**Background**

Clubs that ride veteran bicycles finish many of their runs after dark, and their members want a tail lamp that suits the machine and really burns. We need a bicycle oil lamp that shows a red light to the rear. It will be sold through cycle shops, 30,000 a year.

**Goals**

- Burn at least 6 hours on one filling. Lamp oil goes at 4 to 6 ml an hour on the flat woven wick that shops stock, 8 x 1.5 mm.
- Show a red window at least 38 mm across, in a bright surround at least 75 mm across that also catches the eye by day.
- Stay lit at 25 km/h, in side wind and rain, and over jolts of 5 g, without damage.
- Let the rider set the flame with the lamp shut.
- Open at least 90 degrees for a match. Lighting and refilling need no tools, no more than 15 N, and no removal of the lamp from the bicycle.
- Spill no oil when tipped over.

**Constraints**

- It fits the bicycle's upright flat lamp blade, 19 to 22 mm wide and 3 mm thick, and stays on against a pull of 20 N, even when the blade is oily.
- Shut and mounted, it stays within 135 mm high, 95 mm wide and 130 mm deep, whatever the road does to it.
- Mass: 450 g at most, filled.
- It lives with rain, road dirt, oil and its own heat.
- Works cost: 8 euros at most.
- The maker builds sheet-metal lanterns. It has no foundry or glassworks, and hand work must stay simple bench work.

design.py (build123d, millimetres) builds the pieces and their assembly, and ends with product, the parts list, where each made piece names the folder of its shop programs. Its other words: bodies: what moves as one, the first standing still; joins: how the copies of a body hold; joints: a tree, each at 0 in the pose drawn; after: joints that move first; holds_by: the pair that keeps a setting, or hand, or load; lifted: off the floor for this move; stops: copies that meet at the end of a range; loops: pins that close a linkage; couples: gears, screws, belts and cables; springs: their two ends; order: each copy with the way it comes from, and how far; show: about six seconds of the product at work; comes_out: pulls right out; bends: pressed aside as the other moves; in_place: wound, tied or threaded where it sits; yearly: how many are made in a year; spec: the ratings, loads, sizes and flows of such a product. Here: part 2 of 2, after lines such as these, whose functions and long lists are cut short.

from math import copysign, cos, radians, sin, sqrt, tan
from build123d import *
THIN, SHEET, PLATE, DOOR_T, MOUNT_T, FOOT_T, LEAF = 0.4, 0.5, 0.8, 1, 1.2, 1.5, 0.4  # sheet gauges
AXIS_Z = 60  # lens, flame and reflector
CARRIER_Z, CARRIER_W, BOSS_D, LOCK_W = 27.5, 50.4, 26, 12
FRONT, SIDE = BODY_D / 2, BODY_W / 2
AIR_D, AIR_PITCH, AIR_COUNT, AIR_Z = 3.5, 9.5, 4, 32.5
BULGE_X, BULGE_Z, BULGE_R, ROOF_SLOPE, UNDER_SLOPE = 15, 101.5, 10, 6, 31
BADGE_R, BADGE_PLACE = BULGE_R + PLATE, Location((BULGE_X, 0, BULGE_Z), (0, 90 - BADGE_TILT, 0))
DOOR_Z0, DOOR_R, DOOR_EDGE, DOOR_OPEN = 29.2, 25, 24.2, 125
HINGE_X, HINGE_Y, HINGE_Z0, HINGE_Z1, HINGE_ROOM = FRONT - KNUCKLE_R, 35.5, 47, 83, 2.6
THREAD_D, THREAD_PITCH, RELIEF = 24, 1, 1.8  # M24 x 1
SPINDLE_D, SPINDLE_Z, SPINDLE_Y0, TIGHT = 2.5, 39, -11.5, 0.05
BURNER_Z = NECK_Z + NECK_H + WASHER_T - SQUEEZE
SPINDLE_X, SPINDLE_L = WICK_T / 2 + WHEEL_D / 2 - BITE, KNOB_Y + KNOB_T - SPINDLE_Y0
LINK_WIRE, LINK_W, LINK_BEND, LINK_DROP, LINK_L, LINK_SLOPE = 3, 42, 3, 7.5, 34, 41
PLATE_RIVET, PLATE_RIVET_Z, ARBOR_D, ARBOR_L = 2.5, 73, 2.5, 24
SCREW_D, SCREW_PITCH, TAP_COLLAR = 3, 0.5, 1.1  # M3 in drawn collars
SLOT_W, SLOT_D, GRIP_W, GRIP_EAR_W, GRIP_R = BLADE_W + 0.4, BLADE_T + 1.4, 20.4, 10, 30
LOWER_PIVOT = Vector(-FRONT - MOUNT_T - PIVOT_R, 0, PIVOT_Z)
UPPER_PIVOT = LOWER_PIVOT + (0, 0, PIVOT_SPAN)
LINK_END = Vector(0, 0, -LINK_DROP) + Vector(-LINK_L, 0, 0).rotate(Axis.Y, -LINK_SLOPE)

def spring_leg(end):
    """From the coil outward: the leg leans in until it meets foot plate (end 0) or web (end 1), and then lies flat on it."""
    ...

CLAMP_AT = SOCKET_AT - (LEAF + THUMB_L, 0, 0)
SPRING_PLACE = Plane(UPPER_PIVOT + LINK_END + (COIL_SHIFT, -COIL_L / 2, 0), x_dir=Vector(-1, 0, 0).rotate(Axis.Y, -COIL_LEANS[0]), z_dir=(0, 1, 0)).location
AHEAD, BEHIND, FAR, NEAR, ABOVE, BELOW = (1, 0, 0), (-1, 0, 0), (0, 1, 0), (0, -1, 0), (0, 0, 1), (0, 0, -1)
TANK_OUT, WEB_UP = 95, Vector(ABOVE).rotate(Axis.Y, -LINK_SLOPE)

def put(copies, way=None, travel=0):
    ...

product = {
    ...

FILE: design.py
    "bodies": {
        "lamp": ["Body-1"],
        "door": ["Door-1", "Bezel-1", "Lens washer-1", "Lens-1", "Lens ring-1"],
        "tank": ["Tank top-1", "Tank bottom-1", "Wadding-1", "Carrier-1", "Neck-1"],
        "burner": ["Burner base-1", "Burner cap-1", "Wick tube-1", "Burner washer-1"],
        "nut": ["Burner nut-1"],
        "raiser": ["Spindle-1", "Wick wheel-1", "Wick wheel-2", "Knob-1"],
        "wick": ["Wick-1"],
        "upper link": ["Link-1", "Web-1"],
        "lower link": ["Link-2", "Web-2"],
        "socket": ["Foot plate-1", "Socket-1", "Grip spring-1", "Spring pin-1"],
        "clamp": ["Clamp screw-1"],
    },

    "joins": [
        ["Hinge plate-1", "Body-1", "weld"], ["Baffle-1", "Body-1", "weld"], ["Hood-1", "Body-1", "weld"],  # spot welds
        ["Hinge pin-1", "Hinge plate-1", "stake"],
        ["Badge-1", "Hood-1", "stake"], ["Bezel-1", "Door-1", "stake"], ["Socket-1", "Foot plate-1", "stake"],  # folded tabs, a swage and folded edges
        ["Lens ring-1", "Bezel-1", "snap"], ["Grip spring-1", "Socket-1", "snap"],
        ["Tank bottom-1", "Tank top-1", "solder"], ["Carrier-1", "Tank top-1", "solder"], ["Neck-1", "Tank top-1", "solder"],  # soft solder
        ["Neck-1", "Carrier-1", "solder"], ["Wick tube-1", "Burner base-1", "solder"],
        ["Burner cap-1", "Burner base-1", "crimp"],
        ["Web-1", "Link-1", "crimp"], ["Web-2", "Link-2", "crimp"],  # curled tight round both legs
        *[[copy, "Spindle-1", "press"] for copy in ("Wick wheel-1", "Wick wheel-2", "Knob-1")],
    ],
    "joints": [
        {"name": "door", "type": "hinge", "on": "lamp", "moves": "door", "at": [HINGE_X, HINGE_Y, AXIS_Z], "axis": ABOVE, "range": [0, DOOR_OPEN],
         "holds_by": ["Door catch-1", "Door-1"]},
        {"name": "tank", "type": "slide", "on": "lamp", "moves": "tank", "at": [0, 0, CARRIER_Z], "axis": AHEAD, "range": [0, TANK_OUT],
         "after": {"door": DOOR_OPEN}, "holds_by": ["Tank catch-1", "Carrier-1"], "comes_out": True, "lifted": True},
        {"name": "burner", "type": "slide", "on": "tank", "moves": "burner", "at": [0, 0, BURNER_Z], "axis": ABOVE, "range": [0, 30],
         "after": {"door": DOOR_OPEN, "tank": TANK_OUT}, "comes_out": True},
        {"name": "nut", "type": "hinge", "on": "burner", "moves": "nut", "at": [0, 0, BURNER_Z], "axis": ABOVE, "range": [0, 4 * 360],
         "after": {"door": DOOR_OPEN, "tank": TANK_OUT}},
        # the knob has no stop: it winds the wick right out, upward or, curling its tail, down into the tank
        {"name": "knob", "type": "hinge", "on": "burner", "moves": "raiser", "at": [SPINDLE_X, 0, SPINDLE_Z], "axis": FAR, "range": [-80, 540],
         "holds_by": ["Wick wheel-1", "Wick-1"]},
        {"name": "wick", "type": "slide", "on": "burner", "moves": "wick", "at": [0, 0, SPINDLE_Z], "axis": ABOVE},
        {"name": "upper link", "type": "hinge", "on": "lamp", "moves": "upper link", "at": UPPER_PIVOT, "axis": FAR},
        {"name": "lower link", "type": "hinge", "on": "lamp", "moves": "lower link", "at": LOWER_PIVOT, "axis": FAR},
        {"name": "bounce", "type": "hinge", "on": "upper link", "moves": "socket", "at": UPPER_PIVOT + LINK_END, "axis": NEAR, "range": [0, LINK_SLOPE]},
        {"name": "clamp", "type": "screw", "on": "socket", "moves": "clamp", "at": CLAMP_AT, "axis": BEHIND, "pitch": SCREW_PITCH,
         "range": [0, 360 * (SLOT_D + MOUNT_T + TAP_COLLAR) / SCREW_PITCH], "comes_out": True},
    ],
    "loops": [{"between": ["lower link", "socket"], "at": LOWER_PIVOT + LINK_END, "axis": FAR}],
    "stops": [
        {"joint": "door", "at": 0, "between": ["Door-1", "Body-1"]},
        {"joint": "door", "at": DOOR_OPEN, "between": ["Door-1", "Hinge plate-1"]},
        {"joint": "tank", "at": 0, "between": ["Carrier-1", "Body-1"]},
        {"joint": "bounce", "at": 0, "between": ["Link-1", "Body plate-1"]},
        {"joint": "bounce", "at": LINK_SLOPE, "between": ["Link-1", "Foot plate-1"]},
    ],
    "couples": [{"follows": "wick", "drive": "knob", "between": ["Wick-1", "Wick wheel-1"], "friction": True},
                {"follows": "burner", "drive": "nut", "ratio": THREAD_PITCH / 360, "between": ["Neck-1", "Burner nut-1"]}],
    "bends": [["Door catch-1", "Door-1"], ["Tank catch-1", "Carrier-1"]],
    "springs": [{"copy": "Suspension spring-1", "from": ["socket", spring_leg(0).moved(SPRING_PLACE) @ 1], "to": ["upper link", spring_leg(1).moved(SPRING_PLACE) @ 1]}],
    "order": [
        {"group": "bracket", "steps": [
            put("Spring pin-1"), put("Suspension spring-1", FAR, ARBOR_L),
            {"group": "link", "steps": [put("Link-1"), put("Web-1", WEB_UP, 10)]},
            put("@link", WEB_UP, 15), put("Link-2", BELOW, 5), put("Web-2", WEB_UP, 10),
            {"group": "socket", "steps": [put("Foot plate-1"), put("Socket-1", BEHIND, 15)]},
            put("@socket", BEHIND, 15)]},
        # all rivets are set on the bare lantern, while nothing stands behind them
        {"group": "lantern", "steps": [
            put("Body-1"), put("Hinge plate-1", FAR, 10), put("Baffle-1", AHEAD, 45), put("Hood-1", ABOVE, 42), put("Body plate-1", BEHIND, 10), put("Plate rivet-1", AHEAD, 45),
            {"put": ["Tank catch-1"], "path": [[0, -6, 0], [45, 0, 0]]}, {"put": ["Door catch-1"], "path": [[2, 0, 0], [0, 8, 0], [45, 0, 0]]},
            put("Catch rivet-1, Catch rivet-2, Catch rivet-3, Catch rivet-4", AHEAD, 45)]},
        # the eyes are closed round the links, and only then is the whole japanned; the bright pieces follow
        put("@bracket"), put("@lantern", AHEAD, 15),
        put("Grip spring-1", ABOVE, 60), put("Clamp screw-1", BEHIND, 10), put("Badge-1", BADGE_PLACE.z_axis.direction, 10),
        put("Reflector-1", AHEAD, 45), put("Reflector screw-1", AHEAD, 45),
        {"group": "door", "steps": [put("Door-1"), put("Bezel-1", AHEAD, 10), put("Lens washer-1", AHEAD, 20), put("Lens-1", AHEAD, 20), put("Lens ring-1", AHEAD, 20)]},
        {"group": "tank", "steps": [
            put("Tank top-1"), put("Carrier-1", ABOVE, 10), put("Neck-1", ABOVE, 15), put("Tank bottom-1", BELOW, 15),
            {"put": ["Wadding-1"], "in_place": "poured"},  # packed in through the neck, tuft by tuft
            {"group": "burner", "steps": [
                put("Burner base-1"), put("Wick tube-1", ABOVE, 20), put("Burner nut-1", ABOVE, 30),
                {"group": "raiser", "steps": [put("Spindle-1"), put("Wick wheel-2", NEAR, 20), put("Wick wheel-1", NEAR, 15), put("Knob-1", FAR, 5)]},
                {"put": ["@raiser"], "path": [[1.3, 0, 1.2], [0, 0, 25]]}, put("Burner cap-1", ABOVE, 25), put("Burner washer-1", BELOW, 15), put("Wick-1", BELOW, 40)]},
            put("@burner", ABOVE, 30)]},
        put("@tank", AHEAD, TANK_OUT), put("@door", AHEAD, 25), put("Hinge pin-1", ABOVE, 75),
    ],
    "spec": {
        "size": [101, 85, 119], "grams": 365,
        "work": [{"drive": "knob", "by": "finger", "out": "wick", "travel": 8, "newtons": 2}],
        "loads": [{"on": "Socket-1", "newtons": 15, "way": ABOVE}, {"on": "Socket-1", "newtons": 20, "way": BELOW}],
        "flows": [{"of": "air", "bar": 0, "in": [-AIR_PITCH / 2, 1 - SIDE, AIR_Z], "out": [-FRONT, -SIDE, BULGE_Z], "bore": 3}],
        "hot": {"Wick-1": 900, "Burner cap-1": 85, "Burner base-1": 75},  # the flame is above the wick; about 4 W reach the burner and leave by the tank
    },
    "show": [
        {"move": {"knob": 70}, "seconds": 0.8}, {"move": {"door": 110}, "seconds": 1.2}, {"light": True, "seconds": 0.4},
        {"move": {"door": 0}, "seconds": 1.2}, {"move": {"knob": 0}, "seconds": 0.6},
        {"move": {"bounce": 38}, "seconds": 0.7}, {"move": {"bounce": 8}, "seconds": 0.4}, {"move": {"bounce": 25}, "seconds": 0.4}, {"move": {"bounce": 0}, "seconds": 0.5},
    ],
}
